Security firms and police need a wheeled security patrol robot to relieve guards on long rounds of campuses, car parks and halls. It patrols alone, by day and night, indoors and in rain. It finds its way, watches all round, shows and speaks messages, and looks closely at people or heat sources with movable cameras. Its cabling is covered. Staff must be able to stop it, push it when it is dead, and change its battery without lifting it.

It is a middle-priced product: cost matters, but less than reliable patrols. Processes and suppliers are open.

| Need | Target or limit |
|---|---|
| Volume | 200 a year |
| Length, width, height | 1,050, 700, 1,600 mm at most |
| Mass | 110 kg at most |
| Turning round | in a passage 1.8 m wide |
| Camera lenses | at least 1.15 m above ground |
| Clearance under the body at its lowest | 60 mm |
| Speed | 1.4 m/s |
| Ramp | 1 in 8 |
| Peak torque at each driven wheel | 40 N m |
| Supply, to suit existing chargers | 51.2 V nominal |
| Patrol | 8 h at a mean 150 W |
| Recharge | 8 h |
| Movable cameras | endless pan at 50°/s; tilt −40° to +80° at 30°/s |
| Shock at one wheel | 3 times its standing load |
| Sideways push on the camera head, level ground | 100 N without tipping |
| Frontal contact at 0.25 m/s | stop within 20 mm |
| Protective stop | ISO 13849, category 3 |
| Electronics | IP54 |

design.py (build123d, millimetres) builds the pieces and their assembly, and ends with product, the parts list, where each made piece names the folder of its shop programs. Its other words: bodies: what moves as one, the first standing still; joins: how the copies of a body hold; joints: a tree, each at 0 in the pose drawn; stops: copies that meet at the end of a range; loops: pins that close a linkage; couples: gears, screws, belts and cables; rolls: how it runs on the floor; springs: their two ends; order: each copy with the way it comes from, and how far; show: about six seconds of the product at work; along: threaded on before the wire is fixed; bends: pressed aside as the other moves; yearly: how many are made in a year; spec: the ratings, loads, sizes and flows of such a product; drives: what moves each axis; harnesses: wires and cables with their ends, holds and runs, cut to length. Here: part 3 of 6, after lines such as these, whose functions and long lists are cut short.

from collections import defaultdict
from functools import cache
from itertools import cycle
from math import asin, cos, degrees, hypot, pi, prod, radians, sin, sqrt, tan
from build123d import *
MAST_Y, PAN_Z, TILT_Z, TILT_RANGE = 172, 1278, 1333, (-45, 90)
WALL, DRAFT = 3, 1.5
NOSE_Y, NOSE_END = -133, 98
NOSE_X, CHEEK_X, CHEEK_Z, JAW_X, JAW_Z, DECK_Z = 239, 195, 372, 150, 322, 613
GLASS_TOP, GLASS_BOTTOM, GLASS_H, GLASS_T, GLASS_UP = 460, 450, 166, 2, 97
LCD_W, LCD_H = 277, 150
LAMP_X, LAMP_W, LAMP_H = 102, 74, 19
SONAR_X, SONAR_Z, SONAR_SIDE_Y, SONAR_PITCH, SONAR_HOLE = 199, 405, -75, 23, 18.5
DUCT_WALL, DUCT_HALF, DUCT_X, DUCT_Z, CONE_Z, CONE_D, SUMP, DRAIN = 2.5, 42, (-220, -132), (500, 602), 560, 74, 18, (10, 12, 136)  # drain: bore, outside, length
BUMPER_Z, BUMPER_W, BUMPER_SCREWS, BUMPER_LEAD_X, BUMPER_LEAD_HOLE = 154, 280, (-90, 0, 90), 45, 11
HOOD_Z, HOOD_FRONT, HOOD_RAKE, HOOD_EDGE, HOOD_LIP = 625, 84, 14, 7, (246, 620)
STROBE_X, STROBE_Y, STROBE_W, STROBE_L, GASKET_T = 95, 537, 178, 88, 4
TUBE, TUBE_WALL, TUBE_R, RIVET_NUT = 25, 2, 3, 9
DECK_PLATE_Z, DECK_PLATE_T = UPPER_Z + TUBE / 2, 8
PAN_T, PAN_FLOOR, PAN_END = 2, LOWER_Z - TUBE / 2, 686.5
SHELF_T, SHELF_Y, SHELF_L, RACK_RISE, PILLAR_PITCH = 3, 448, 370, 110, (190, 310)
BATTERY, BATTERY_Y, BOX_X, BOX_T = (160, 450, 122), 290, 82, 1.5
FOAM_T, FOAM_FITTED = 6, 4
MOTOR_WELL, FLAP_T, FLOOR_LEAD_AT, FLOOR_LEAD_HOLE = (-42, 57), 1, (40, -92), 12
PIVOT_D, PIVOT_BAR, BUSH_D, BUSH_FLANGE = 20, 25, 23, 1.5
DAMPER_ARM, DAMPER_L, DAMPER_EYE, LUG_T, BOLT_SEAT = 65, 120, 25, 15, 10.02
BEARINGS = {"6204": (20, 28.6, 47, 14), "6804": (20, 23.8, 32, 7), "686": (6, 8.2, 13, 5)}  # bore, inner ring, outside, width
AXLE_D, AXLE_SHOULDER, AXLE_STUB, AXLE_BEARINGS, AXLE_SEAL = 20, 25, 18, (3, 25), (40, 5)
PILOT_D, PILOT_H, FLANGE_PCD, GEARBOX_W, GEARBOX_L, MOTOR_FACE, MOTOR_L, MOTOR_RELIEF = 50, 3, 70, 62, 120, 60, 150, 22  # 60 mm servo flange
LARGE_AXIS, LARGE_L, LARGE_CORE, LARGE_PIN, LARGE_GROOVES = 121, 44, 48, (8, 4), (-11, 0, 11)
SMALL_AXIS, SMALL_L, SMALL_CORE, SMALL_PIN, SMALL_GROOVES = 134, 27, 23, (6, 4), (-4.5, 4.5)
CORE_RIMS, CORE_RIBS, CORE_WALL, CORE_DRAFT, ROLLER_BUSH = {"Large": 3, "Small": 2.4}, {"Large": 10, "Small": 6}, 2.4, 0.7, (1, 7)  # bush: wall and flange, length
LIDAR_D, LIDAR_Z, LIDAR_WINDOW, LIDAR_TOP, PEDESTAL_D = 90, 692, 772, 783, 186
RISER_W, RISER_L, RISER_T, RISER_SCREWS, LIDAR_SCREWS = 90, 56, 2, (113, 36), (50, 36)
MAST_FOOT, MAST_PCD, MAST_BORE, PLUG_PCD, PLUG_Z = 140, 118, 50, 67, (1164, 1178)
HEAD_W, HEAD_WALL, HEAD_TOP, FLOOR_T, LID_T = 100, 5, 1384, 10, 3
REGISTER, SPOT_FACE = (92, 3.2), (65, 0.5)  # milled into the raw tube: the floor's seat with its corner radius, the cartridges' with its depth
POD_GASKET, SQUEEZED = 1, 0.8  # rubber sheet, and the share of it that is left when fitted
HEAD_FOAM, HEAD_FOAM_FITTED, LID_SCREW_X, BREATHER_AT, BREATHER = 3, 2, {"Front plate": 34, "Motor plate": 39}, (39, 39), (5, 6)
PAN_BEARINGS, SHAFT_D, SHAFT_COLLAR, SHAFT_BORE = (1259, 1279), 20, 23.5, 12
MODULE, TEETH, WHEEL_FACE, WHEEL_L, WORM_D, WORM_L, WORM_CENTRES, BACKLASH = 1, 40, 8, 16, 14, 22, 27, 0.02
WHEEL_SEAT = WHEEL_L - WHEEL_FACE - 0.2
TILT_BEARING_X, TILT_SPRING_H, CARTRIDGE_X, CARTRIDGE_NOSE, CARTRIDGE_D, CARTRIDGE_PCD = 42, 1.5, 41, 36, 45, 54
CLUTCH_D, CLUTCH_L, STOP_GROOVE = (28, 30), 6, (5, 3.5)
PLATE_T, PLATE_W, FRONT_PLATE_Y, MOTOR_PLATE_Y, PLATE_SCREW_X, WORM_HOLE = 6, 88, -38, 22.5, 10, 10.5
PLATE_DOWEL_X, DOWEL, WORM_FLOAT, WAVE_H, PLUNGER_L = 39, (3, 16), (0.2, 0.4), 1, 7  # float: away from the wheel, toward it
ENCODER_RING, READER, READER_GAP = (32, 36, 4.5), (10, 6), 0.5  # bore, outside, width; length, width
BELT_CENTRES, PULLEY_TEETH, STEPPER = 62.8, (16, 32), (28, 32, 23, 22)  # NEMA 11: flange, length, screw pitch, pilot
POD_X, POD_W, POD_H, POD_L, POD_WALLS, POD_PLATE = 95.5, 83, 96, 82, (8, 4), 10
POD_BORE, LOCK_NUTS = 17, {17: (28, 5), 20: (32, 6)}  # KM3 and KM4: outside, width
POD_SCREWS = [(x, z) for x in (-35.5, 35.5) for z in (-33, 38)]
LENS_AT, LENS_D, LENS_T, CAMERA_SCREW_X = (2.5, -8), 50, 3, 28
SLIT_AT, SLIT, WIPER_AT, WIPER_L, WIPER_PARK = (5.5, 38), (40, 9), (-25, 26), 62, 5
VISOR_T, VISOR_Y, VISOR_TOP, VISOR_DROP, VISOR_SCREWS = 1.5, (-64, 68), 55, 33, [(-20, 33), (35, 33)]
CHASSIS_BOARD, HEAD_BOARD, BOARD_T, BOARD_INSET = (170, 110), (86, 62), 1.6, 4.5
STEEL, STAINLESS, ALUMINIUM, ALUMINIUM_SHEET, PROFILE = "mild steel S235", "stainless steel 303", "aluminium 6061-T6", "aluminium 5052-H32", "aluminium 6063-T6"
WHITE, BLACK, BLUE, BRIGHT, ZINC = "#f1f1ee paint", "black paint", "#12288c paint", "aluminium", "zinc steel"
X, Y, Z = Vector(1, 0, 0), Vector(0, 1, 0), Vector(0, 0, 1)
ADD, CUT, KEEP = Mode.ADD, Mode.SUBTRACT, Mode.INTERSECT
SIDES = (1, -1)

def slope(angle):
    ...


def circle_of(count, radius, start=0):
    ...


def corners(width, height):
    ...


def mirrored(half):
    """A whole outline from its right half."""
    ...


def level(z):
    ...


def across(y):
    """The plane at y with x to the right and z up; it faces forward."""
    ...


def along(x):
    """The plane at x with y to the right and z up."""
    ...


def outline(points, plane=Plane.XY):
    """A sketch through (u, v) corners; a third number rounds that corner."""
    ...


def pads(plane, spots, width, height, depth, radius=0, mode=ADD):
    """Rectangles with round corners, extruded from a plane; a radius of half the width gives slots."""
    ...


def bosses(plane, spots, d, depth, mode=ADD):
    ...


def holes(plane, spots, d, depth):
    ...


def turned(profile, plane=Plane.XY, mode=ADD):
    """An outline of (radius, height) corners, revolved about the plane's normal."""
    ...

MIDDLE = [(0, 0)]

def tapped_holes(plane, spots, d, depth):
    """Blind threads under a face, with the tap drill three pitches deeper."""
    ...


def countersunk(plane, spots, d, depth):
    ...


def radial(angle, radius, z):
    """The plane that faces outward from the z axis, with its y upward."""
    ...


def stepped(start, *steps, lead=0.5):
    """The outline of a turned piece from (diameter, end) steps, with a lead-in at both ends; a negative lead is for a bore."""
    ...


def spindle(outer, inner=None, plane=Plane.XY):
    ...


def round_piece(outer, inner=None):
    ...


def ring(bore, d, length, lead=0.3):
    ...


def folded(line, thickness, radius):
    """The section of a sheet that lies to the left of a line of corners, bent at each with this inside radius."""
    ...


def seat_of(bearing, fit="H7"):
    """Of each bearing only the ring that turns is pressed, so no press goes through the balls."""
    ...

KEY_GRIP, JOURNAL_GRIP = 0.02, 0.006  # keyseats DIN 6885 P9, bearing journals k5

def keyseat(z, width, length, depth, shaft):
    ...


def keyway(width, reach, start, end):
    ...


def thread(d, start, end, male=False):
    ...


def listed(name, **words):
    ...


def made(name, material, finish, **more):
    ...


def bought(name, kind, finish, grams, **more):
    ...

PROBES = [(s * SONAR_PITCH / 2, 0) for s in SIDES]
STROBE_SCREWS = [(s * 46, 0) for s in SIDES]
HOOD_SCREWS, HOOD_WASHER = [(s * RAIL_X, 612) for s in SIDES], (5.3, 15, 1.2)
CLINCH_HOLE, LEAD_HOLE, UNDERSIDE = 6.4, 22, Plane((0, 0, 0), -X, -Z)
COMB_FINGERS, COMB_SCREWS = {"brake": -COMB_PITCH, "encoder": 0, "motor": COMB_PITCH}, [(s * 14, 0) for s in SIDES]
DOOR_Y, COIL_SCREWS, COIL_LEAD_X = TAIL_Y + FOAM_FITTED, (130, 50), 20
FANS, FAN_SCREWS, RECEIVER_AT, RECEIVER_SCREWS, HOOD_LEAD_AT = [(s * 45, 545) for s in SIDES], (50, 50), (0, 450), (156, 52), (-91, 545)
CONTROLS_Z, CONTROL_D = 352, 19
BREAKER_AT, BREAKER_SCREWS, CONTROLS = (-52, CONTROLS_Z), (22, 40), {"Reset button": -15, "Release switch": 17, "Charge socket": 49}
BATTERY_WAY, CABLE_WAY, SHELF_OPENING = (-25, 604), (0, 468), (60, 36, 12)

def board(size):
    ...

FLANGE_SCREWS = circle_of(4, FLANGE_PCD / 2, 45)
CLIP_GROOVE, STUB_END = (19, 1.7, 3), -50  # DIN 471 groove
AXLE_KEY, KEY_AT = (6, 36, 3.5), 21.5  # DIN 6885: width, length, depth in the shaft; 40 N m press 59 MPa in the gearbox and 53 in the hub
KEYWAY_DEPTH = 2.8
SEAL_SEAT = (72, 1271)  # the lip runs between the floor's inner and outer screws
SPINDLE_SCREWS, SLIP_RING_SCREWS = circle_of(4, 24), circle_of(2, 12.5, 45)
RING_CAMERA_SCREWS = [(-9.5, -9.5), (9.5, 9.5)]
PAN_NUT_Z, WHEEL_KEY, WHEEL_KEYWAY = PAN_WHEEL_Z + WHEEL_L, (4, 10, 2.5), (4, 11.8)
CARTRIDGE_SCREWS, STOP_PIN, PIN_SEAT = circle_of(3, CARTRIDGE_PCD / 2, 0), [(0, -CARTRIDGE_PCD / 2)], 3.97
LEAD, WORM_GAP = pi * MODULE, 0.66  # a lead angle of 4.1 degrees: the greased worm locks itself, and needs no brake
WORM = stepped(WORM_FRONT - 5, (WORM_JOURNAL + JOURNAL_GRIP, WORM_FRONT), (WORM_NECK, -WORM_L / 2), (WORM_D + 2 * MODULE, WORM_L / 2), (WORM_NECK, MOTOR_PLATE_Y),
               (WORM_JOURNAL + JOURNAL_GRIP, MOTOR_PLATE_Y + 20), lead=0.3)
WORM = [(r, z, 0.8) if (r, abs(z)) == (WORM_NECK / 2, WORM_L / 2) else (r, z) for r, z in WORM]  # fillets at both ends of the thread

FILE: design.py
@made("Worm", "steel C45", "steel")
def make_worm():
    root, tip, first = WORM_D / 2 - 1.25 * MODULE, WORM_D / 2 + MODULE + 0.3, -5 * LEAD
    flare = (tip - root) * slope(20)
    with BuildPart() as worm:
        spindle(WORM)
        section = outline([(root, first - WORM_GAP / 2), (tip, first - WORM_GAP / 2 - flare), (tip, first + WORM_GAP / 2 + flare), (root, first + WORM_GAP / 2)], Plane.XZ)
        groove = sweep(section, Edge.make_helix(LEAD, LEAD, root, (0, 0, first)), is_frenet=True, mode=Mode.PRIVATE)
        for turn in range(1, 9):
            add(Pos(0, 0, turn * LEAD) * groove, mode=CUT)
    return worm.part


PITCH_R = MODULE * TEETH / 2
WHEEL_BLANK = ring(CLUTCH_D[1], MODULE * (TEETH + 3), WHEEL_FACE, 0.2)
RING_SEAT, READER_R = 2, ENCODER_RING[1] / 2 + READER_GAP
GEAR_HUB = (stepped(0, (SHAFT_COLLAR, RING_SEAT), (ENCODER_RING[0] - 0.04, WHEEL_SEAT), (CLUTCH_D[1] - 0.04, WHEEL_L - CLUTCH_L - 0.2), (CLUTCH_D[0], WHEEL_L), lead=0.2),
            stepped(0, (SHAFT_D + 0.03, WHEEL_L), lead=-0.3))
TILT_READER_X = RING_SEAT + ENCODER_RING[2] / 2 - TILT_BEARING_X


def tooth_gap(height):
    """The gap that the worm's thread sweeps out of the wheel, at this height above the middle of its face."""
    tip, rise = WORM_D / 2 + MODULE, LEAD / 2 / pi

    def on_thread(radius, side):
        half = (LEAD / 2 + BACKLASH) / 2 - (radius - WORM_D / 2) * slope(20)
        return WORM_CENTRES - sqrt(radius ** 2 - height ** 2), side * half + rise * asin(height / radius)

    def flank(radius, side):
        x, y = on_thread(radius, side)
        touch = (PITCH_R - x) / (side * slope(20) * (WORM_CENTRES - x) / radius + rise * height / radius ** 2)
        return Vector(x, touch).rotate(Axis.Z, degrees((y - touch) / PITCH_R))

    flanks = [[flank(tip - 0.7 * MODULE * k, side) for k in range(4)] for side in SIDES]
    roots = [circle_of(1, on_thread(tip + MODULE / 4, side)[0], degrees(on_thread(tip, side)[1] / PITCH_R))[0] for side in SIDES]
    with BuildSketch() as gap:
        with BuildLine():
            for points in flanks:
                Spline(*points)
            Polyline(flanks[0][0], *roots, flanks[1][0])
            Line(flanks[0][-1], flanks[1][-1])
        make_face()
    return level(WHEEL_FACE / 2 + height) * gap.sketch


@bought("Worm wheel", "throated worm wheel, module 1, 40 teeth, for a right-hand single worm of 14, bronze CuSn12, bore 30 H7", "bronze", 44, material="phosphor bronze")
def make_worm_wheel():
    """Its teeth wrap the worm and touch it along lines: 125 MPa under the plunger, 200 at the rated 1.4 N m."""
    with BuildPart() as wheel:
        spindle(*WHEEL_BLANK)
        with Locations((0, 0, WHEEL_FACE / 2)):
            Torus(WORM_CENTRES, WORM_D / 2 - MODULE, mode=CUT)
        gap = loft([tooth_gap((WHEEL_FACE + 0.4) * k / 6) for k in range(-3, 4)], mode=Mode.PRIVATE)
        with PolarLocations(0, TEETH, 180 / TEETH):
            add(gap, mode=CUT)
    return wheel.part


@made("Gear hub", STAINLESS, "stainless steel")
def make_gear_hub():
    with BuildPart() as hub:
        spindle(*GEAR_HUB)
        keyway(*WHEEL_KEYWAY, 0, WHEEL_L)
    return hub.part


POD_SEAT = POD_X - POD_W / 2
POD_NUT_X = POD_SEAT + POD_WALLS[0]
SHAFT_END = POD_NUT_X + LOCK_NUTS[POD_BORE][1] + 0.5
TILT_SHAFT = (stepped(-SHAFT_END, (POD_BORE, -POD_SEAT), (SHAFT_D + JOURNAL_GRIP, WHEEL_L - TILT_BEARING_X), (SHAFT_COLLAR, TILT_BEARING_X - TILT_SPRING_H),
                      (SHAFT_D + JOURNAL_GRIP, POD_SEAT), (POD_BORE, SHAFT_END)),
              stepped(-SHAFT_END, (SHAFT_BORE, SHAFT_END), lead=-0.5))
POD_CLAMP_X, FLAT_DEPTH, CABLE_NOTCH = POD_SEAT + POD_WALLS[0] / 2, 0.8, 36


@made("Tilt shaft", STAINLESS, "stainless steel")
def make_tilt_shaft():
    """A set screw on a flat clocks each pod, and a nut clamps it to the shoulder with 4 kN: 12 N m, twice the clutch's."""
    with BuildPart() as shaft:
        spindle(*TILT_SHAFT)
        keyseat(7 - TILT_BEARING_X, *WHEEL_KEY, SHAFT_D)
        pads(radial(0, POD_BORE / 2, 0), [(0, s * POD_CLAMP_X) for s in SIDES], 20, 5, -FLAT_DEPTH, mode=CUT)
        pads(radial(90, 0, 0), MIDDLE, 30, CABLE_NOTCH, 15, mode=CUT)  # open over half a turn, so that the pods' wires only twist
    return shaft.part


CARTRIDGE_L, CARTRIDGE_SEAT = POD_SEAT - 0.7 - CARTRIDGE_X, TILT_BEARING_X + BEARINGS["6804"][3] - CARTRIDGE_X
CARTRIDGE = (stepped(0, (CARTRIDGE_NOSE, 2), (CARTRIDGE_D - 0.04, HEAD_W / 2 - SPOT_FACE[1] - CARTRIDGE_X), (SPOT_FACE[0] - 1, CARTRIDGE_L), lead=0.3),
             stepped(0, (seat_of("6804", "G7"), CARTRIDGE_SEAT), (26, CARTRIDGE_L), lead=-0.3))
CARTRIDGE[0][3:4] = [(CARTRIDGE[0][3][0] - 0.5, 2), (CARTRIDGE[0][3][0], 2.5)]  # the spigot's lead-in


@made("Tilt cartridge", ALUMINIUM, "#202022 paint")
def make_tilt_cartridge():
    """The right bearing bottoms in its seat and sets the wheel over its worm; the left one floats on a wave spring."""
    with BuildPart() as cartridge:
        spindle(*CARTRIDGE)
        countersunk(level(CARTRIDGE_L), CARTRIDGE_SCREWS, 3, 4)
        holes(level(CARTRIDGE_L), STOP_PIN, 4.3, -4)
    return cartridge.part


@made("Head board", "FR4", "green plastic")
def make_head_board():
    return board(HEAD_BOARD)


# A pod's pieces are drawn as seen from the front, z toward the viewer; side is 1 for the left pod.
POD_OUTLINE = mirrored([(POD_W / 2, -POD_H / 2, 4), (POD_W / 2, POD_H / 2, 4)])

def pod_room(side):
    inner, outer, top = POD_WALLS[0] - POD_W / 2, POD_W / 2 - POD_WALLS[1], POD_H / 2 - POD_WALLS[1]
    (x, low), (_, high) = POD_SCREWS[2:]
    ports = [(x - 4, -top, 1), (x - 4, low + 4, 2), (outer, low + 4, 1), (outer, high - 9, 1), (x - 4, high - 4, 2), (x - 4, top, 1)]
    return outline([(side * u, *rest) for u, *rest in [*ports, (inner + 1, top, 2), (inner + 1, 20), (inner, 18), (inner, -18), (inner + 1, -20), (inner + 1, -top, 2)]])


def pod_faces(side):
    """The front, back, outer side and top of a pod's body, with the places of their screws."""
    return [(level(POD_L / 2), POD_SCREWS), (Plane(Z * -POD_L / 2, -X, -Z), POD_SCREWS),
            (Plane(X * side * POD_W / 2, -Z, X * side), [(y, side * z) for y, z in VISOR_SCREWS]), (Plane(Y * POD_H / 2, X, Y), [(side * (POD_CLAMP_X - POD_X), 0)])]


def stop_track(side):
    """A pod's inner face, and the arc on it along which the stop pin runs."""
    radius = CARTRIDGE_PCD / 2
    play = degrees((STOP_GROOVE[0] - 4) / 2 / radius)
    return Plane(X * -side * POD_W / 2, -Y, X), Edge.make_circle(radius, start_angle=TILT_RANGE[0] + play, end_angle=TILT_RANGE[1] - play)


def pod_body(side):
    front, back, outer, top = pod_faces(side)
    with BuildPart() as body:
        extrude(outline(POD_OUTLINE), POD_L / 2, both=True)
        extrude(pod_room(side), POD_L, both=True, mode=CUT)
        holes(Plane(X * -side * POD_W / 2, Y, X * side), MIDDLE, POD_BORE + 0.03, POD_WALLS[0])
        inner, arc = stop_track(side)
        with BuildSketch(inner):
            SlotArc(arc, STOP_GROOVE[0])
        extrude(amount=STOP_GROOVE[1], dir=X * side, mode=CUT)
        for face in (front, back):
            tapped_holes(*face, 3, 8)
        holes(*outer, 3, -12)
        holes(*top, 4, -POD_H / 2)
        holes(*top, 4.5, -28)
    return body.part


@made("Left pod", PROFILE, WHITE)
def make_left_pod():
    return pod_body(1)


@made("Right pod", PROFILE, WHITE)
def make_right_pod():
    return pod_body(-1)


@made("Pod gasket", "rubber EPDM", "#d9d9d4 rubber")
def make_pod_gasket():  # turned over for the right pod
    with BuildPart() as gasket:
        extrude(outline(POD_OUTLINE), POD_GASKET)
        extrude(pod_room(1), POD_GASKET, mode=CUT)
        holes(Plane.XY, POD_SCREWS, 3.4, POD_GASKET)
    return gasket.part


def pod_plate():
    extrude(outline(POD_OUTLINE), POD_PLATE)
    chamfer(edges().filter_by(Plane.XY), 0.6)
    holes(Plane.XY, POD_SCREWS, 3.4, POD_PLATE)
    holes(level(POD_PLATE), POD_SCREWS, 6, -4)


def lens_at(side):
    return side * LENS_AT[0], LENS_AT[1]


def camera_screws(side):
    return [(side * LENS_AT[0] + s * CAMERA_SCREW_X, LENS_AT[1]) for s in SIDES]


SERVO_EARS, WIPER_GLAND = [(-8, 0), (19.5, 0)], (6.5, 2)
SERVO_SCREWS = [(WIPER_AT[0] + x, WIPER_AT[1]) for x, _ in SERVO_EARS]


def face_plate(side):
    pod_plate()
    holes(Plane.XY, [lens_at(side)], LENS_D - 6, POD_PLATE)
    holes(level(POD_PLATE), [lens_at(side)], LENS_D + 0.3, -LENS_T)
    tapped_holes(Plane.YX, [spot[::-1] for spot in camera_screws(side)], 3, 5)


@made("Thermal face", ALUMINIUM, WHITE)
def make_thermal_face():
    with BuildPart() as plate:
        face_plate(1)
    return plate.part


@made("Zoom face", ALUMINIUM, WHITE)
def make_zoom_face():
    with BuildPart() as plate:
        face_plate(-1)
        pads(Plane.XY, [SLIT_AT], SLIT[0] + 0.2, SLIT[1] + 0.2, POD_PLATE, SLIT[1], CUT)
        holes(Plane.XY, [WIPER_AT], 4.2, POD_PLATE)
        holes(Plane.XY, [WIPER_AT], *WIPER_GLAND)
        tapped_holes(Plane.YX, [spot[::-1] for spot in SERVO_SCREWS], 2, 5)
    return plate.part


BACK_POCKET = (60, 84, 7, 8)


@made("Pod back", ALUMINIUM, WHITE)
def make_pod_back():
    with BuildPart() as plate:
        pod_plate()
        pads(Plane.XY, MIDDLE, *BACK_POCKET, CUT)
    return plate.part


def visor(side):
    """Drawn on its back: its flanges stand up."""
    half = POD_W / 2 + VISOR_T
    drops = (VISOR_DROP, 13)[::side]
    with BuildPart() as piece:
        extrude(outline(folded([(-half, drops[0]), (-half, 0), (half, 0), (half, drops[1])], VISOR_T, 4.5), across(VISOR_Y[0])), VISOR_Y[1] - VISOR_Y[0], dir=Y)
        extrude(outline([(VISOR_Y[0], 0), (VISOR_Y[1], 0), (VISOR_Y[1], VISOR_DROP, 6), (VISOR_Y[0] + 6, VISOR_DROP, 6), (VISOR_Y[0], 14)], along(0)), POD_W, both=True, mode=KEEP)
        holes(along(-side * half), [(y, VISOR_TOP - z) for y, z in VISOR_SCREWS], 3.4, side * VISOR_T)
    return piece.part


@made("Left visor", ALUMINIUM_SHEET, WHITE)
def make_left_visor():
    return visor(1)


@made("Right visor", ALUMINIUM_SHEET, WHITE)
def make_right_visor():
    return visor(-1)


# ================================================================ standard parts
CAP, BUTTON, SUNK, GRUB = "Cap screw", "Button screw", "Countersunk screw", "Set screw"
STANDARDS = {CAP: "ISO4762", BUTTON: "ISO7380", SUNK: "ISO10642", GRUB: "ISO4026"}
CAP_HEAD, BUTTON_HEAD, NUTS = {2: 3.8, 2.5: 4.5, 3: 5.5, 4: 7, 5: 8.5, 6: 10, 8: 13}, {3: 5.7, 4: 7.6, 5: 9.5, 6: 10.5, 8: 14}, {4: (7, 3.2, 5), 5: (8, 4.7, 6.2), 6: (10, 5.2, 7)}


def screw(kind, d, length):
    listed(name := f"{kind} M{d}x{length}", bought=f"{STANDARDS[kind]} M{d}x{length}", finish="blackened steel", material="stainless steel 304")
    return name


def hexagon(plane, flats, length, mode=ADD):
    extrude(outline(circle_of(6, flats / sqrt(3)), plane), length, dir=plane.z_dir, mode=mode)


def make_screw(kind, d, length):
    if kind == CAP:
        head = [(d / 2, 0), (CAP_HEAD[d] / 2, 0), (CAP_HEAD[d] / 2, d)]
    elif kind == BUTTON:
        head = [(d / 2, 0), (BUTTON_HEAD[d] / 2, 0), (0.45 * BUTTON_HEAD[d], 0.22 * d), (0.2 * BUTTON_HEAD[d], 0.55 * d)]
    else:
        head = [(d / 2, -0.62 * d), (1.12 * d, 0)] if kind == SUNK else [(d / 2, 0)]
    with BuildPart() as piece:
        spindle([(0.4 * d, -length), (d / 2, 0.1 * d - length), *head])
        hexagon(level(head[-1][1]), 0.5 * d, -0.4 * d, CUT)
    return piece.part


def nut(d):
    listed(name := f"Lock nut M{d}", bought=f"ISO10511 M{d}")
    return name


def make_nut(d):
    flats, body, high = NUTS[d]
    with BuildPart() as piece:
        hexagon(Plane.XY, flats, body)
        bosses(Plane.XY, MIDDLE, 0.88 * flats, high)
        holes(Plane.XY, MIDDLE, d, high)
    return piece.part


def pillar(d, length, stud=0):
    """A hexagon stand-off, tapped at both ends or with a stud at its foot."""
    deep = min(2.5 * d, length - 1 if stud else length / 2)
    foot = thread(d, (0, 0, 0), (0, 0, -stud if stud else deep), bool(stud))
    bought(name := f"Pillar M{d}x{length}", f"hexagon spacer M{d} x {length}", "brass", round(0.016 * d * d * length), material="brass C360", threads=[foot, thread(d, (0, 0, length), (0, 0, length - deep))])
    return name


def make_pillar(d, length, stud=0):
    deep = min(2.5 * d, length - 1 if stud else length / 2)
    with BuildPart() as piece:
        hexagon(Plane.XY, {3: 5.5, 4: 7, 5: 10}[d], length)
        holes(level(length), MIDDLE, d, -deep)
        bosses(Plane.XY, MIDDLE, d, -stud or deep, ADD if stud else CUT)
    return piece.part


def make_bearing(kind, part):
    bore, middle, outside, width = BEARINGS[kind]
    return round_piece(*(ring(bore, middle, width, 0) if part == "inner" else ring(middle + 0.4, outside, width, 0)))


def key(width, length, _):
    bought(name := f"Key {width}x{length}", f"parallel key DIN 6885 A {width} x {width} x {length}", "steel", round(0.0075 * width * width * length), material="steel C45")
    return name


def make_key(width, length):
    with BuildPart() as piece:
        pads(Plane.XY, MIDDLE, width, length, width, width)
    return piece.part


@listed("Clinch nut", bought="CLINCH M5")
def make_clinch_nut():
    return round_piece(stepped(-0.9, (CLINCH_HOLE, 0), (8.7, 2), lead=0), stepped(-0.9, (5, 2), lead=0))


@bought("Rivet nut", "blind rivet nut M6, knurled, flush head", ZINC, 3, material="steel", threads=[thread(6, (0, 0, -5), (0, 0, -12))])
def make_rivet_nut():
    return round_piece(stepped(-12, (RIVET_NUT, 0), lead=0), stepped(-12, (6, -5), (6.6, 0), lead=0))


@bought("Cable bush", "nylon cable bush (grommet) 11 x 35", "black plastic", 1.6, material="PA6")
def make_cable_bush():
    return round_piece(stepped(-33.5, (BUMPER_LEAD_HOLE + 0.08, 0), (15, 1.5), lead=0), stepped(-33.5, (8.5, 1.5), lead=-0.5))


def grommet(width, height, radius, sheet):
    """Its second lip, behind the sheet, is left off"""
    with BuildPart() as piece:
        for more, plane, depth, mode in ((0.2, Plane.XY, -sheet, ADD), (3, Plane.XY, 2, ADD), (-1.5, level(2), -sheet - 2, CUT)):
            if width == height:
                bosses(plane, MIDDLE, width + 2 * more, depth, mode)
            else:
                pads(plane, MIDDLE, width + 2 * more, height + 2 * more, depth, radius + more, mode)
    return piece.part


@bought("Shelf grommet", "rubber edge grommet for an opening of 60 x 36", "black rubber", 3, material="rubber EPDM")
def make_shelf_grommet():
    return grommet(*SHELF_OPENING, SHELF_T)


@bought("Deck grommet", "rubber grommet for a hole of 50", "black rubber", 4, material="rubber EPDM")
def make_deck_grommet():
    return grommet(MAST_BORE, MAST_BORE, 0, DECK_PLATE_T)


@bought("Tail grommet", "rubber grommet for a hole of 22", "black rubber", 1, material="rubber EPDM")
def make_tail_grommet():
    return grommet(LEAD_HOLE, LEAD_HOLE, 0, PAN_T)


@bought("Floor grommet", "rubber grommet for a hole of 12", "black rubber", 0.5, material="rubber EPDM")
def make_floor_grommet():
    return grommet(FLOOR_LEAD_HOLE, FLOOR_LEAD_HOLE, 0, BOX_T)


@bought("Battery pad", "self-adhesive EPDM foam tape 20 x 6", "black rubber", 3, material="foam")
def make_battery_pad():
    with BuildPart() as pad:
        pads(Plane.XY, MIDDLE, BATTERY[0] - 40, 20, FOAM_T)
    return pad.part


@listed("Stop pin", bought="ISO2338 4x12")
def make_stop_pin():
    return round_piece(stepped(0, (4, 12), lead=0.4))


@listed("Wiper seal", bought="ORING 4x1.5")
def make_wiper_seal():
    with BuildPart() as seal:
        Torus(2.75, 0.75)
    return seal.part


@bought("Tolerance ring", "tolerance ring 28 x 30 x 6, slips at 6 N m", "stainless steel", 1, material="spring steel")
def make_tolerance_ring():
    return round_piece(*ring(CLUTCH_D[0] - 0.04, CLUTCH_D[1] + 0.04, CLUTCH_L, 0))


@listed("Insert", bought="INSERT M5x8")
def make_insert():
    return round_piece(stepped(-8, (6, 0), lead=0), stepped(-8, (5, 0), lead=0))


@listed("Dowel", bought=f"ISO2338 {DOWEL[0]}x{DOWEL[1]}")
def make_dowel():
    return round_piece(stepped(0, DOWEL, lead=0.3))


@bought("Wave spring", "wave spring for a 13 mm bearing, 2 free, 25 N at 1", "blackened steel", 0.1, material="spring steel")
def make_wave_spring():
    return round_piece(*ring(10.6, 12.8, WAVE_H, 0))


@bought("Tilt spring", "gap-type wave spring that clings in a bore of 32, 3 free, 0.5 solid, 80 N at 1.5", "stainless steel", 0.7, material="stainless spring steel 301")
def make_tilt_spring():
    return round_piece(*ring(27.5, seat_of("6804", "G7") + 0.06, TILT_SPRING_H, 0))


@bought("Breather", "sintered press-in breather and drain plug 5 x 6", "bronze", 0.7, material="sintered bronze")
def make_breather():
    return round_piece(stepped(0, (BREATHER[0] + 0.04, BREATHER[1]), lead=0.3))


@bought("Spring plunger", "ball spring plunger M3 x 7, 8 N", "blackened steel", 0.3, material="steel", threads=[thread(3, (0, 0, 0.5), (0, 0, PLUNGER_L + 0.5), True)])
def make_spring_plunger():
    with BuildPart() as plunger:
        spindle([(0.3, 0), (0.75, 0.5), *stepped(0.5, (3, PLUNGER_L + 0.5), lead=0.3)])
        hexagon(level(PLUNGER_L + 0.5), 1.5, -1.5, CUT)
    return plunger.part


@bought("End washer", "washer 8.4 x 30 x 3", ZINC, 15, material="steel")
def make_end_washer():
    return round_piece(*ring(8.4, 30, 3, 0))


@bought("Board spacer", "nylon spacer 3.2 x 6 x 3", "white plastic", 0.1, material="PA6")
def make_board_spacer():
    return round_piece(*ring(3.2, 6, 3, 0))


@bought("Door spacer", "aluminium spacer 5.3 x 10 x 4", BRIGHT, 0.6, material=ALUMINIUM)
def make_door_spacer():
    return round_piece(*ring(5.3, 10, FOAM_FITTED, 0))


@bought("Hood washer", "large washer 5.3 x 15 x 1.2", "stainless steel", 1.4, material="stainless steel 304")
def make_hood_washer():
    return round_piece(*ring(*HOOD_WASHER, 0))


MOUNT_H = 4.5


@bought("Tie mount", "self-adhesive cable tie mount 19 x 19", "black plastic", 0.7, material="PA6")
def make_tie_mount():
    with BuildPart() as mount:
        pads(Plane.XY, MIDDLE, 19, 19, 1.3, 2)
        pads(Plane.XY, MIDDLE, 9, 6, MOUNT_H, 1)
        pads(level(1.3), MIDDLE, 5.5, 6, 2, mode=CUT)
    return mount.part


@bought("Pivot bush", "flanged polymer plain bearing 20 x 23 x 16.5", "grey plastic", 3, material="PA6")  # a filled bearing polymer
def make_pivot_bush():
    """The press closes its bore to 20.08 (E10), which leaves 0.14 on the journal."""
    return round_piece(stepped(-15, (BUSH_D + 0.08, 0), (30, BUSH_FLANGE), lead=0), stepped(-15, (PIVOT_D + 0.16, BUSH_FLANGE), lead=0))


def roller_bush(pin, flange):
    """The press closes its bore by 0.05, to E10."""
    wall, length = ROLLER_BUSH
    return round_piece(stepped(-length, (pin + 2 * wall + 0.05, 0), (flange, wall), lead=0), stepped(-length, (pin + 0.11, wall), lead=0))


@bought("Large bush", "flanged dry-running polymer plain bearing 8 x 10 x 8", "grey plastic", 0.5, material="PA6")
def make_large_bush():
    return roller_bush(LARGE_PIN[0], 15)


@bought("Small bush", "flanged dry-running polymer plain bearing 6 x 8 x 8", "grey plastic", 0.3, material="PA6")
def make_small_bush():
    return roller_bush(SMALL_PIN[0], 12)


SHOULDER_L = DAMPER_EYE + LUG_T


@bought("Damper bolt", "shoulder screw ISO 7379 10 x 40, M8", "blackened steel", 39, material="steel", threads=[thread(8, (0, 0, -SHOULDER_L), (0, 0, -SHOULDER_L - 13), True)])
def make_damper_bolt():
    with BuildPart() as bolt:
        spindle(stepped(-SHOULDER_L - 13, (8, -SHOULDER_L), (10, 0), (16, 7)))
        hexagon(level(7), 5, -4, CUT)
    return bolt.part


@bought("Lug nut", "hexagon nut DIN 6330 M8, plain low-carbon steel", BLACK, 9, material="steel", threads=[thread(8, (0, 0, 0), (0, 0, 12))])
def make_lug_nut():
    with BuildPart() as piece:
        hexagon(Plane.XY, 13, 12)
        holes(Plane.XY, MIDDLE, 8, 12)
    return piece.part


@bought("Circlip", "circlip DIN 471 20 x 1.2", "blackened steel", 1.3, material="spring steel")
def make_circlip():
    with BuildPart() as clip:
        spindle(*ring(CLIP_GROOVE[0], 24.5, 1.2, 0))
        keyway(3, 15, 0, 2)
    return clip.part


SEAL_GRIP = 0.15


def lip_seal(shaft, outside, width):
    return round_piece(stepped(0, (outside + 2 * SEAL_GRIP, width), lead=0),
                       [(outside / 2 - 1, 0), (outside / 2 - 1, width - 1), (shaft / 2 + 1.5, width - 1), (shaft / 2 + 0.6, 1), (shaft / 2 - SEAL_GRIP, 1), (shaft / 2 + 0.7, width)])


@bought("Axle seal", "shaft seal 25 x 40 x 5", "black rubber", 6, material="rubber NBR")
def make_axle_seal():
    return lip_seal(AXLE_SHOULDER, *AXLE_SEAL)


@bought("Tilt seal", "shaft seal 20 x 26 x 4", "black rubber", 2, material="rubber NBR")
def make_tilt_seal():
    return lip_seal(SHAFT_D, 26, 4)


@bought("Pan seal", "axial lip seal 62 x 72 x 8", "black rubber", 7, material="rubber NBR")
def make_pan_seal():
    edge, high = SEAL_SEAT[0] / 2 + SEAL_GRIP, PAN_Z - SEAL_SEAT[1] + 1
    return round_piece([(edge, 0), (edge, 4), (edge - 2, 4), (edge, high)], [(edge - 5, 0), (edge - 5, 3), (edge - 1, high)])


def shaft_nut(d):
    outside, width = LOCK_NUTS[d]
    with BuildPart() as piece:
        spindle(*ring(d, outside, width, 0))
        pads(Plane.XY, circle_of(4, outside / 2), 4, 4, width, mode=CUT)
    return piece.part


@bought("Pan nut", "shaft lock nut KM4 M20 x 1, self-locking", "steel", 19, material="steel", threads=[thread(SHAFT_D, (0, 0, 0), (0, 0, LOCK_NUTS[SHAFT_D][1]))])
def make_pan_nut():
    return shaft_nut(SHAFT_D)


@bought("Pod nut", "shaft lock nut KM3 M17 x 1, self-locking", "steel", 13, material="steel", threads=[thread(POD_BORE, (0, 0, 0), (0, 0, LOCK_NUTS[POD_BORE][1]))])
def make_pod_nut():
    return shaft_nut(POD_BORE)


# ================================================================ bought units
PLUGS = {"JST GH": (1.25, 1.2, 4.2, 3), "JST PH": (2, 1.8, 4.5, 4.5), "JST XH": (2.5, 2.3, 5.7, 5), "JST VH": (3.96, 0, 8.5, 7), "Micro-Fit": (3, 0.9, 6.9, 6), "Mini-Fit": (4.2, 1.2, 9.6, 9),
         "XT60": (0, 15.5, 8.2, 2), "XT30": (0, 10.2, 5.2, 2), "RJ45": (0, 13.5, 13, 2), "HDMI": (0, 20, 10, 2), "SMA": (0, 9, 9, 2)}  # pitch, width beyond the pins, height, depth of the mouth as drawn
UNITS = {  # size, pitch of the four M4 threads in the base
    "Servo drive": ((76, 118, 34), (64, 106)), "Contactor": ((44, 56, 52), (32, 44)), "Converter": ((74, 90, 32), (62, 78)), "Computer": ((150, 105, 52), (130, 85)),
    "Router": ((76, 105, 30), (60, 85)), "Charge receiver": ((166, 60, 39), RECEIVER_SCREWS), "Charge coil": ((250, 90, 20), COIL_SCREWS),
    "Fan": ((60, 60, 15), FAN_SCREWS), "Breaker": ((32, 52, 40), BREAKER_SCREWS), "Release battery": ((44, 76, 22), (32, 64)), "Edge monitor": ((36, 72, 48), (24, 60)),
}
RACK = {"Servo drive": [(48, 345), (-48, 345)], "Contactor": [(-55, 548)], "Converter": [(50, 570)], "Release battery": [(0, 470)],
        "Computer": [(-45, 355)], "Router": [(80, 355)], "Edge monitor": [(-104, 452)]}
SOCKETS = {  # plug, middle of the mouth, way out
    "Battery": {name: (plug, (x, BATTERY[1] / 2, 100), Y) for name, plug, x in (("power", "XT60", -45), ("data", "JST XH 3", -5), ("charge", "XT30", 35))},
    "Servo drive": {"motor": ("Mini-Fit 2x2", (0, -59, 10), -Y), "encoder": ("Micro-Fit 2x3", (0, -59, 24), -Y), "power": ("XT60", (0, 59, 8), Y), "control": ("JST XH 4", (0, 59, 24), Y),
                    "torque off": ("Micro-Fit 2x2", (22, 59, 22), Y)},
    "Edge monitor": {"all": ("Micro-Fit 2x4", (0, 36, 34), Y)},
    "Contactor": {"coil": ("JST XH 4", (0, -28, 40), -Y)},
    "Release battery": {"out": ("JST XH 2", (0, 0, 22), Z)},
    "Reset button": {"contacts": ("JST PH 4", (0, 0, -26), -Z)},
    "Release switch": {"contacts": ("JST PH 6", (0, 0, -26), -Z)},
    "Charge socket": {"out": ("XT30", (0, 0, -26), -Z)},
    "Converter": {"in": ("XT60", (-37, 0, 14), -X), "out": ("Mini-Fit 2x3", (0, -45, 18), -Y)},
    "Computer": {"screen": ("HDMI", (-5, -52.5, 14), -Y), "audio": ("JST XH 4", (-40, -52.5, 30), -Y), "video": ("Micro-Fit 2x6", (45, -52.5, 30), -Y),
                 "power": ("Micro-Fit 2x2", (0, 52.5, 24), Y), "net": ("RJ45", (55, 52.5, 30), Y)},
    "Router": {"zoom": ("RJ45", (-26, -52.5, 14), -Y), "thermal": ("RJ45", (-8, -52.5, 14), -Y), "lidar": ("RJ45", (10, -52.5, 14), -Y), "net": ("RJ45", (20, 52.5, 14), Y), "power": ("JST VH 2", (-20, 52.5, 12), Y),
               "aerial 1": ("SMA", (0, -35, 30), Z), "aerial 2": ("SMA", (-22, -35, 30), Z)},
    "Charge receiver": {name: ("XT30", (x, -30, 26), -Y) for name, x in (("coil", -22), ("out", 0), ("socket", 66))},
    "Charge coil": {"out": ("XT30", (COIL_LEAD_X, 0, 0), -Z)},
    "Fan": {"power": ("JST PH 2", (0, -30, 9), -Y)},
    "Drive motor": {"motor": ("Mini-Fit 2x2", (0, 40, 98), Y), "brake": ("Micro-Fit 2x1", (0, 40, 118), Y), "encoder": ("Micro-Fit 2x3", (0, 40, 138), Y)},
    "Display": {"screen": ("HDMI", (-35, 0, -28), -Z), "power": ("JST XH 2", (20, -20, -28), -Z)},
    "Bumper": {"loop": ("JST PH 2", (0, 6, BUMPER_LEAD_X), -Y)},
    "Lamp": {"power": ("JST PH 2", (0, 0, -16), -Z)},
    "Sonar": {"bus": ("JST GH 4", (SONAR_PITCH / 2, 0, -16), -Z)},
    "Speaker": {"audio": ("JST PH 2", (0, 0, -30), -Z)},
    "Microphone": {"audio": ("JST PH 2", (0, 0, -18), -Z)},
    "Lidar": {"net": ("RJ45", (0, 0, 0), -Z)},
    "Strobe base": {"power": ("JST PH 2", (0, 0, 0), -Z)},
    "Stop contacts": {"loop": ("JST XH 4", (15, 0, -25), X)},
    "Ring camera": {"video": ("JST GH 3", (0, 0, 0), -Z)},
    "Stepper": {"coils": ("JST GH 4", (0, 0, -STEPPER[1]), -Z)},
    "Zoom camera": {"net": ("JST GH 6", (8, 0, -58), -Z)},
    "Thermal camera": {"net": ("JST GH 6", (-8, 0, -52), -Z)},
    "Pod lamp": {"power": ("JST GH 2", (10, 0, -4), -Z)},
    "Wiper servo": {"drive": ("JST GH 3", (10, 0, -24), -Z)},
}


def socket_plane(spot, out):
    return Plane(spot, Y if abs(out.X) else X, out)


def sockets(name):
    for plug, spot, out in SOCKETS.get(name, {}).values():
        pitch, beyond, high, deep = next(sizes for family, sizes in PLUGS.items() if plug.startswith(family))
        columns = int(plug.split()[-1].split("x")[-1]) if pitch else 0
        pads(socket_plane(spot, out), MIDDLE, columns * pitch + beyond + 0.4, high + 0.4, -deep - 0.2, mode=CUT)


def boxed(name, kind, finish, grams):
    return bought(name, kind, finish, grams, threads=[thread(4, (x, y, 0), (x, y, 8)) for x, y in corners(*UNITS[name][1])])


def case(name, fins=0):
    (width, length, high), screws = UNITS[name]
    pads(Plane.XY, MIDDLE, width, length, high, 3)
    if fins:
        pads(level(high), [((k - (fins - 1) / 2) * (width - 8) / fins, 0) for k in range(fins)], (width - 8) / fins - 2, length, -4, mode=CUT)
    holes(Plane.XY, corners(*screws), 4, 8)
    sockets(name)


def plain_unit(name, fins=0):
    with BuildPart() as unit:
        case(name, fins)
    return unit.part


@boxed("Servo drive", "servo drive 48 V 15 A (30 A peak), CAN, with 12 V logic supply and two isolated safe torque off inputs", "black paint", 350)
def make_servo_drive():
    return plain_unit("Servo drive", 8)


@boxed("Converter", "DC-DC converter 48 V to 12 V 200 W with input fuse and three outputs fused 7.5, 5 and 3 A", BRIGHT, 380)
def make_converter():
    return plain_unit("Converter", 8)


@boxed("Computer", "fanless navigation and video computer 12 V 35 W with IMU, storage, CAN, four video inputs and audio amplifier", "dark grey paint", 1200)
def make_computer():
    return plain_unit("Computer", 16)


@boxed("Router", "4G and Wi-Fi router with PoE switch, 12 V 18 W", "dark grey paint", 320)
def make_router():
    return plain_unit("Router")


@boxed("Edge monitor", "self-testing safety relay for an 8k2 safety edge, ISO 13849 category 3, 12 V 1.5 W, two force-guided contacts, 10 ms", "yellow plastic", 130)
def make_edge_monitor():
    return plain_unit("Edge monitor")


AERIAL, AERIAL_AT = (90, 20, 5), (52, 470)  # y, z
AERIAL_SEATS = [Plane((s * (NOSE_X - WALL + (AERIAL_AT[0] - NOSE_Y) * slope(DRAFT)), *AERIAL_AT), Z, (-s, slope(DRAFT), 0)) for s in SIDES]


@bought("Aerial", "self-adhesive 4G and Wi-Fi aerial with coax lead", "black plastic", 15)
def make_aerial():  # inside each cheek of the plastic nose, outboard of all metal
    with BuildPart() as aerial:
        pads(Plane.XY, MIDDLE, *AERIAL, 4)
    return aerial.part


@boxed("Release battery", "lithium primary pack 12 V 1.5 Ah (4 x CR123A) with PTC fuse protection, in a holder", "black plastic", 110)
def make_release_battery():
    return plain_unit("Release battery")


def panel_mounted(name, kind, finish, grams):
    return bought(name, kind, finish, grams, threads=[thread(CONTROL_D, (0, 0, 0), (0, 0, -12), True)])


def control_body(name, *front):
    spindle(stepped(-26, (CONTROL_D - 1.4, -12), (CONTROL_D, 0), (CONTROL_D + 3, 2), *front))
    sockets(name)


@panel_mounted("Reset button", "sealed push button 19 mm, two normally open contacts", "stainless steel", 18)
def make_reset_button():
    with BuildPart() as button:
        control_body("Reset button", (14, 4))
    return button.part


@panel_mounted("Release switch", "sealed three-pole key switch 19 mm, 3 A: contacts 1-2 and 3-4 normally open, 5-6 normally closed", "stainless steel", 30)
def make_release_switch():
    with BuildPart() as switch:
        control_body("Release switch", (14, 5))
        pads(level(5), MIDDLE, 2, 8, -6, mode=CUT)
    return switch.part


@panel_mounted("Charge socket", "sealed two-pole charging socket 19 mm, 60 V 10 A, with cap", "black plastic", 20)
def make_charge_socket():
    with BuildPart() as socket:
        control_body("Charge socket", (24, 14))
    return socket.part


@bought("Panel nut", "panel nut M19 x 1", "stainless steel", 4, material="stainless steel 304", threads=[thread(CONTROL_D, (0, 0, 0), (0, 0, 4))])
def make_panel_nut():
    with BuildPart() as piece:
        hexagon(Plane.XY, 22, 4)
        holes(Plane.XY, MIDDLE, CONTROL_D, 4)
    return piece.part


@boxed("Charge receiver", "wireless charging receiver 58.4 V 300 W with fused output and an input for a cable charger", BRIGHT, 550)
def make_charge_receiver():
    return plain_unit("Charge receiver", 8)


@boxed("Charge coil", "wireless charging coil 250 x 90 x 20", "black plastic", 750)
def make_charge_coil():
    return plain_unit("Charge coil")


@boxed("Fan", "fan 60 x 15 with guard, 12 V 1.5 W", "black plastic", 45)
def make_fan():
    with BuildPart() as fan:
        case("Fan")
        holes(Plane.XY, MIDDLE, 50, 15)
        bosses(level(1), MIDDLE, 24, 13)
        with BuildSketch(level(11)):
            with PolarLocations(18, 4, 45):
                Rectangle(16, 3)
            add(Circle(19.5, mode=Mode.PRIVATE) - Circle(17.5, mode=Mode.PRIVATE))
        extrude(amount=3)
    return fan.part


TERMINALS = {"Contactor": [(0, 15, 52), (0, -15, 52)], "Breaker": [(0, -15, 40), (0, 15, 40)]}  # M5 studs: in, out


@boxed("Contactor", "DC contactor 60 V 50 A with mirror contact, coil 12 V 3 W", "black plastic", 190)
def make_contactor():
    with BuildPart() as contactor:
        case("Contactor")
        for spot in TERMINALS["Contactor"]:
            bosses(Plane(spot), MIDDLE, 5, 10)
    return contactor.part


@boxed("Breaker", "main switch and circuit breaker (fuse) 80 V DC 20 A, sealed rocker", "black plastic", 90)
def make_breaker():
    with BuildPart() as breaker:
        case("Breaker")
        extrude(outline([(-13, 0), (13, 0), (13, -8), (-13, -3)], along(0)), 7, both=True)
        for spot in TERMINALS["Breaker"]:
            bosses(Plane(spot), MIDDLE, 5, 10)
    return breaker.part


@bought("Battery", "LiFePO4 battery pack 51.2 V 30 Ah with BMS protection, fuse and thermistor", "#27406e paint", 14500)
def make_battery():
    with BuildPart() as battery:
        pads(Plane.XY, MIDDLE, *BATTERY, 5)
        fillet(battery.edges().filter_by(Plane.XY), 3)
        extrude(outline([(0, 60), (0, 80), (-6, 80), (-6, 90), (-22, 90), (-22, 60)], Plane((0, BATTERY[1] / 2, 0), Y, X)), 45, both=True, mode=CUT)  # pull
        sockets("Battery")
    return battery.part


GEARBOX, MOTOR = "right-angle planetary gearbox 20:1, size 60, hollow keyed output", "servo motor 48 V 400 W 3000 rpm 1.27 N m with absolute encoder and spring-applied brake 2 N m (12 V 7 W)"
MOTOR_SEAT = Plane((MOTOR_FACE, 0, GEARBOX_W / 2 - GEARBOX_L), Z, X)


@bought("Gearbox", GEARBOX, BRIGHT, 1500, material=ALUMINIUM, threads=[thread(5, face.from_local_coords(p), face.offset(-10).from_local_coords(p)) for face in (Plane.XY, MOTOR_SEAT) for p in FLANGE_SCREWS])
def make_gearbox():
    with BuildPart() as gearbox:
        pads(Plane.XY, MIDDLE, GEARBOX_W, GEARBOX_W, -10, 4)
        spindle(stepped(-GEARBOX_L + 10, (58, 0), (PILOT_D, PILOT_H), lead=0))
        pads(MOTOR_SEAT, MIDDLE, GEARBOX_W, GEARBOX_W, -MOTOR_FACE - GEARBOX_W / 2, 4)
        holes(level(PILOT_H), MIDDLE, 41, -5)
        holes(Plane.XY, MIDDLE, 25, -10)
        holes(level(-3.9), MIDDLE, 30.1, -96.2)
        holes(MOTOR_SEAT, MIDDLE, PILOT_D + 0.05, -4)
        holes(MOTOR_SEAT, MIDDLE, 20, -10)
        holes(MOTOR_SEAT.offset(-5.9), MIDDLE, 24.1, -38.2)
        for face in (Plane.XY, MOTOR_SEAT):
            holes(face, FLANGE_SCREWS, 5, -10)
    return gearbox.part


@bought("Gearbox output", GEARBOX, "steel", 350, material="steel")
def make_gearbox_output():
    with BuildPart() as output:
        bosses(level(-4), MIDDLE, 30, -96)
        holes(Plane.XY, MIDDLE, AXLE_STUB, STUB_END - 1)
        keyway(AXLE_KEY[0], AXLE_STUB / 2 + KEYWAY_DEPTH, STUB_END - 1, 0)
    return output.part


@bought("Gearbox input", GEARBOX, "steel", 100, material="steel")
def make_gearbox_input():
    with BuildPart() as sleeve:
        bosses(level(-6), MIDDLE, 24, -38)
        holes(Plane.XY, MIDDLE, 14, -31)
        keyway(5, 9.3, -31, 0)
    return sleeve.part


@bought("Drive motor", MOTOR, "black paint", 1450, threads=[thread(4, (*spot, MOTOR_L), (*spot, MOTOR_L - 8)) for spot in COMB_SCREWS])
def make_drive_motor():
    with BuildPart() as motor:
        pads(Plane.XY, MIDDLE, 60, 60, MOTOR_L, 4)
        pads(level(8), corners(60, 60), MOTOR_RELIEF, MOTOR_RELIEF, MOTOR_L, 5, CUT)
        holes(level(MOTOR_L), COMB_SCREWS, 4, -8)
        bosses(Plane.XY, MIDDLE, PILOT_D, -PILOT_H)
        holes(Plane.XY, FLANGE_SCREWS, 5.5, 8)
        holes(level(-PILOT_H), MIDDLE, 14.1, 103.1)
        holes(level(19.9), MIDDLE, 31, 70.2)
        for _, spot, out in SOCKETS["Drive motor"].values():
            pads(socket_plane(spot, out), MIDDLE, 22, 18, -11, 2)
        sockets("Drive motor")
    return motor.part


@bought("Drive rotor", MOTOR, "steel", 450, material="steel")
def make_drive_rotor():
    with BuildPart() as rotor:
        spindle(stepped(-30, (14, 20), (30, 90), (14, 100)))
        pads(radial(0, 9, -18), MIDDLE, 5, 20, -5, 5)
    return rotor.part


STEPPER_KIND = "stepper motor NEMA 11, 0.67 A and 5.6 ohm a coil, 0.06 N m"  # 6 W with both coils on: its chopper takes 0.5 A from 12 V


@bought("Stepper", STEPPER_KIND, "black paint", 90, threads=[thread(2.5, (x, y, 0), (x, y, -4.5)) for x, y in corners(STEPPER[2], STEPPER[2])])
def make_stepper():
    flange, length, pitch, pilot = STEPPER
    with BuildPart() as motor:
        pads(Plane.XY, MIDDLE, flange, flange, -length, 2)
        bosses(Plane.XY, MIDDLE, pilot, 2)
        holes(level(2), MIDDLE, 5.1, -26.1)
        holes(level(-6.9), MIDDLE, 14.4, -13.2)
        holes(Plane.XY, corners(pitch, pitch), 2.5, -5)
        sockets("Stepper")
    return motor.part


@bought("Stepper shaft", STEPPER_KIND, "steel", 20, material="steel")
def make_stepper_shaft():
    with BuildPart() as shaft:
        spindle(stepped(-24, (5, -20), (14, -7), (5, 20), lead=0.3))
        pads(level(5), [(3, 0)], 2, 6, 15, mode=CUT)
    return shaft.part


PULLEY_Y, PULLEY_HUB, PULLEY_SCREW, BELT_AT = MOTOR_PLATE_Y + PLATE_T + 0.5, 14, 2.8, 6.5
PULLEY_R = [teeth / pi - 0.25 for teeth in PULLEY_TEETH]


def pulley(radius, bore):
    """Its 2 mm teeth are left off"""
    with BuildPart() as piece:
        spindle(stepped(0, (PULLEY_HUB, 5.5), (2 * radius + 3, 6.3), (2 * radius, 12.7), (2 * radius + 3, 13.5), lead=0), stepped(0, (bore, 13.5), lead=0))
        holes(radial(0, 0, PULLEY_SCREW), MIDDLE, 3, PULLEY_HUB)
    return piece.part


@bought("Motor pulley", "toothed pulley GT2, 16 teeth, bore 5", BRIGHT, 4, material=ALUMINIUM, threads=[thread(3, (7, 0, PULLEY_SCREW), (2.5, 0, PULLEY_SCREW))])
def make_motor_pulley():
    return pulley(PULLEY_R[0], 5)


@bought("Worm pulley", "toothed pulley GT2, 32 teeth, bore 6", BRIGHT, 9, material=ALUMINIUM, threads=[thread(3, (7, 0, PULLEY_SCREW), (3, 0, PULLEY_SCREW))])
def make_worm_pulley():
    return pulley(PULLEY_R[1], 6)


@bought("Belt", "toothed belt GT2 174 x 6", "black rubber", 2, material="rubber CR")
def make_belt():
    small, large = PULLEY_R
    lean = degrees(asin((large - small) / BELT_CENTRES))
    with BuildPart() as belt:
        with BuildSketch():
            for more, mode in ((0.8, ADD), (0, CUT)):
                with BuildLine():
                    low = CenterArc((0, 0), large + more, 180 - lean, 180 + 2 * lean)
                    high = CenterArc((0, BELT_CENTRES), small + more, lean, 180 - 2 * lean)
                    Line(low @ 1, high @ 0)
                    Line(high @ 1, low @ 0)
                make_face(mode=mode)
        extrude(amount=6)
    return belt.part


READ_HEAD, BOARD_FACE = "potted read head of an absolute magnetic ring encoder, 17 bits, SSI, 3.3 V", FRONT_PLATE_Y + 3 + BOARD_T


@bought("Encoder ring", "two-track magnetic encoder ring 32 x 36 x 4.5", "blackened steel", 6, material="steel")
def make_encoder_ring():
    return round_piece(*ring(*ENCODER_RING, 0.2))


@bought("Pan reader", READ_HEAD + ", with leads", "black plastic", 1)
def make_pan_reader():
    with BuildPart() as reader:
        pads(Plane.XY, MIDDLE, *READER, 7.5, 1)
    return reader.part


@bought("Tilt reader", READ_HEAD + ", for a board", "black plastic", 2)
def make_tilt_reader():
    with BuildPart() as reader:
        pads(Plane.XY, MIDDLE, *READER, -BOARD_FACE - READER_R, 1)
    return reader.part


SLIP_RING = "capsule slip ring 12.5, two ways of 5 A and ten of 2 A, for 100 Mbit Ethernet"

@bought("Slip ring", SLIP_RING, "black plastic", 10)
def make_slip_ring():
    with BuildPart() as stator:
        spindle(stepped(-2, (32, 0), (12.5, 20), lead=0))
        holes(level(20), MIDDLE, 8.1, -3)
        holes(level(18.1), MIDDLE, 10.1, -13.2)
        holes(Plane.XY, SLIP_RING_SCREWS, 3.4, -2)
    return stator.part


@bought("Slip ring rotor", SLIP_RING, "black plastic", 4)
def make_slip_ring_rotor():
    return round_piece(stepped(5, (10, 18), (8, 24), lead=0))


@bought("Ring camera", "wide-angle HD camera module 24 x 24, 12 V 1 W", "black plastic", 14)
def make_ring_camera():
    with BuildPart() as camera:
        pads(Plane.XY, MIDDLE, 24, 24, 8, 2)
        spindle(stepped(8, (14, 21)))
        holes(Plane.XY, RING_CAMERA_SCREWS, 2.4, 8)
        sockets("Ring camera")
    return camera.part


def pod_camera(name, width, length):
    with BuildPart() as camera:
        pads(Plane.XY, MIDDLE, width, width, -length, 3)
        pads(Plane.XY, MIDDLE, 2 * CAMERA_SCREW_X + 8, 14, -2, 3)
        spindle(*ring(26, 34, 5, 0))
        holes(Plane.XY, [(s * CAMERA_SCREW_X, 0) for s in SIDES], 3.4, -2)
        sockets(name)
    return camera.part


@bought("Zoom camera", "10x zoom network camera module 12 V 3 W", "black paint", 140)
def make_zoom_camera():
    return pod_camera("Zoom camera", 42, 58)


@bought("Thermal camera", "thermal network camera module 384 x 288, 12 V 2 W", "black paint", 120)
def make_thermal_camera():
    return pod_camera("Thermal camera", 40, 52)


@bought("Zoom window", "coated glass window 50 x 3", "#1b3346 plastic", 15, material="glass")
@bought("Thermal window", "germanium window 50 x 3", "#07080c plastic", 31, material="glass")
def make_pod_window():
    return round_piece(stepped(0, (LENS_D, LENS_T), lead=0.2))


@bought("Pod lamp", "infrared LED bar 12 V 2 W", "#55585a plastic", 8)
def make_pod_lamp():
    with BuildPart() as lamp:
        pads(Plane.XY, MIDDLE, *SLIT, POD_PLATE - 1, SLIT[1])
        pads(Plane.XY, MIDDLE, SLIT[0] + 4, SLIT[1] + 2, -4, 2)
        sockets("Pod lamp")
    return lamp.part


WIPER_SERVO, WIPER = "micro servo 5 V, 0.2 N m, with long splined shaft", "camera wiper 62 mm, splined arm with blade"


@bought("Wiper servo", WIPER_SERVO, "black plastic", 12)
def make_wiper_servo():
    with BuildPart() as servo:
        pads(Plane.XY, [(5.5, 0)], 22, 11, -24, 1)
        pads(Plane.XY, [(5.75, 0)], 33, 6, -2, 1)
        holes(Plane.XY, SERVO_EARS, 2.4, -2)
        holes(Plane.XY, MIDDLE, 4.1, -10.1)
        sockets("Wiper servo")
    return servo.part


@bought("Wiper shaft", WIPER_SERVO, "steel", 3, material="stainless steel 304")
def make_wiper_shaft():
    return round_piece(stepped(-10, (4, POD_PLATE + 8), lead=0.3))


@bought("Wiper arm", WIPER, "#8c8c8c paint", 5, material="stainless steel 304")
def make_wiper_arm():
    with BuildPart() as arm:
        spindle(stepped(1, (10, 10)))
        extrude(outline([(0, 7), (-14, 10), (-WIPER_L + 8, 6), (-WIPER_L + 8, 8), (-14, 12), (0, 10)], along(0)), 2, both=True)
        pads(level(5), [(0, -40)], 4, 6, 3)
        holes(Plane.XY, MIDDLE, 4, 8)
    return arm.part


@bought("Wiper blade", WIPER, "black rubber", 1, material="rubber EPDM")
def make_wiper_blade():
    with BuildPart() as blade:
        extrude(outline(mirrored([(0.3, -0.3), (0.8, 2.5), (2, 2.5), (2, 5)]), across(-14)), WIPER_L - 14, dir=-Y)  # the lip presses on the window
    return blade.part


@bought("Display", "12.5 inch LCD with bonded glass and HDMI controller, 12 V 10 W", "#2b3550 plastic", 750)
def make_display():
    with BuildPart() as display:
        pads(level(-WALL), MIDDLE, LCD_W, LCD_H, WALL + GLASS_T, 3)
        pads(level(-WALL), MIDDLE, LCD_W + 24, LCD_H + 10, -9, 3)
        pads(level(-12), MIDDLE, 120, 70, -16, 3)
        sockets("Display")
    return display.part


@bought("Lamp", "LED head lamp 12 V 3 W, three lenses", "#77787a paint", 40)
def make_lamp():
    with BuildPart() as lamp:
        pads(level(-WALL), MIDDLE, LAMP_W, LAMP_H, WALL + GLASS_T, LAMP_H)
        pads(level(-WALL), MIDDLE, LAMP_W + 10, LAMP_H + 10, -13, 6)
        for x in (-24, 0, 24):
            turned([(0, 1), (3, 0, 3), (4, -2), (8, GLASS_T), (0, GLASS_T)], Plane((x, 0, 0)), CUT)
        sockets("Lamp")
    return lamp.part


@bought("Sonar", "sealed twin-probe ultrasonic range finder, RS-485, 12 V 0.2 W", "#e4e4e2 plastic", 22)
def make_sonar():
    with BuildPart() as sonar:
        pads(Plane.XY, MIDDLE, 2 * SONAR_PITCH, SONAR_PITCH, 2, SONAR_PITCH)
        bosses(Plane.XY, PROBES, SONAR_HOLE - 0.5, -16)
        for x, _ in PROBES:
            turned([(7.3, 0.6), (9.3, 0.6), (9.3, 2), (7.3, 2)], Plane((x, 0, 0)), CUT)
        sockets("Sonar")
    return sonar.part


@bought("Speaker", "weatherproof loudspeaker 80 mm, 8 ohm 10 W", "black plastic", 180)
def make_speaker():
    with BuildPart() as speaker:
        turned([(0, -30), (22, -30), (22, -18), (38, -3), (42, -3), (42, 0), (CONE_D / 2, 0), (10, -12), (0, -9)])
        sockets("Speaker")
    return speaker.part


@bought("Microphone", "panel microphone 18 mm", "#55585a paint", 12)
def make_microphone():
    with BuildPart() as microphone:
        spindle(stepped(-18, (18, 0), (24, 2)))
        holes(level(2), [*MIDDLE, *circle_of(6, 6)], 3, -1)
        sockets("Microphone")
    return microphone.part


LIDAR = "16-channel lidar, 90 mm, PoE 48 V 9 W"


@bought("Lidar", LIDAR, "#050506 plastic", 700, threads=[thread(4, (x, y, 0), (x, y, 8)) for x, y in corners(*LIDAR_SCREWS)])
def make_lidar():
    with BuildPart() as lidar:
        spindle(stepped(0, (LIDAR_D, LIDAR_WINDOW - LIDAR_Z), lead=0))
        holes(Plane.XY, corners(*LIDAR_SCREWS), 4, 8)
        sockets("Lidar")
    return lidar.part


@bought("Lidar lid", LIDAR, "#6a6a68 paint", 100)
def make_lidar_lid():
    return round_piece(stepped(0, (LIDAR_D + 0.4, LIDAR_TOP - LIDAR_WINDOW), lead=0.2))


STROBE, STROBE_H, STROBE_Z = "LED strobe lamp 178 x 88, 12 V 6 W", (15, 14), HOOD_Z + GASKET_T - 0.5  # the gasket is squeezed


def strobe_tier(less, high):
    with BuildSketch() as plan:
        RectangleRounded(STROBE_W - less, STROBE_L - less, 15 - less / 2)
    extrude(plan.sketch, high, taper=12)


@bought("Red lens", STROBE, "#7d0f1c plastic", 60)
@bought("Blue lens", STROBE, "#14237a plastic", 60)
def make_strobe_lens():
    with BuildPart() as lens:
        strobe_tier(8, STROBE_H[1])
        fillet(lens.edges().group_by(Axis.Z)[-1], 5)
    return lens.part


@bought("Strobe base", STROBE, "chrome", 200, threads=[thread(5, (x, 0, HOOD_Z - STROBE_Z), (x, 0, 10)) for x, _ in STROBE_SCREWS])
def make_strobe_base():
    with BuildPart() as base:
        strobe_tier(0, STROBE_H[0])
        bosses(Plane.XY, STROBE_SCREWS, 12, HOOD_Z - STROBE_Z)  # feet that limit the squeeze
        holes(level(10), STROBE_SCREWS, 5, -20)
        sockets("Strobe base")
    return base.part


STOP = "emergency stop button 22 mm, latching, two normally closed contacts"


@bought("Stop button", STOP, "red plastic", 30, threads=[thread(22, (0, 0, 0), (0, 0, -12), True)])
def make_stop_button():
    return round_piece([(11, -12), (11, 0), (15, 0), (15, 8), (10, 8), (10, 14), (20, 14), (20, 24, 6), (8, 25)])


@bought("Stop contacts", STOP, "black plastic", 30, threads=[thread(22, (0, 0, -WALL), (0, 0, -13))])
def make_stop_contacts():
    with BuildPart() as block:
        bosses(level(-WALL), MIDDLE, 30, -13)
        pads(level(-16), MIDDLE, 30, 22, -18, 2)
        holes(Plane.XY, MIDDLE, 22, -13)
        sockets("Stop contacts")
    return block.part


# ================================================================ places, joins and order of assembly
PLACES, BODIES, BENCHES = defaultdict(list), defaultdict(list, frame=[]), {}
JOINS, JOINTS, COUPLES, DRIVES, LOOPS, SPRINGS, STOPS, ROAD_WHEELS = [], [], [], [], [], [], [], []


def at(origin, z=Z, x=None):
    return Plane(origin, x or (Y if abs(z.X) > 0.9 else X), z).location


def on(plane, spots):
    return [plane.location * Pos(*spot) for spot in spots]


def under(z, spots):
    return [at((*spot, z), -Z) for spot in spots]


def join(kind, first, *others):
    JOINS.extend([first, other, kind] for other in others)
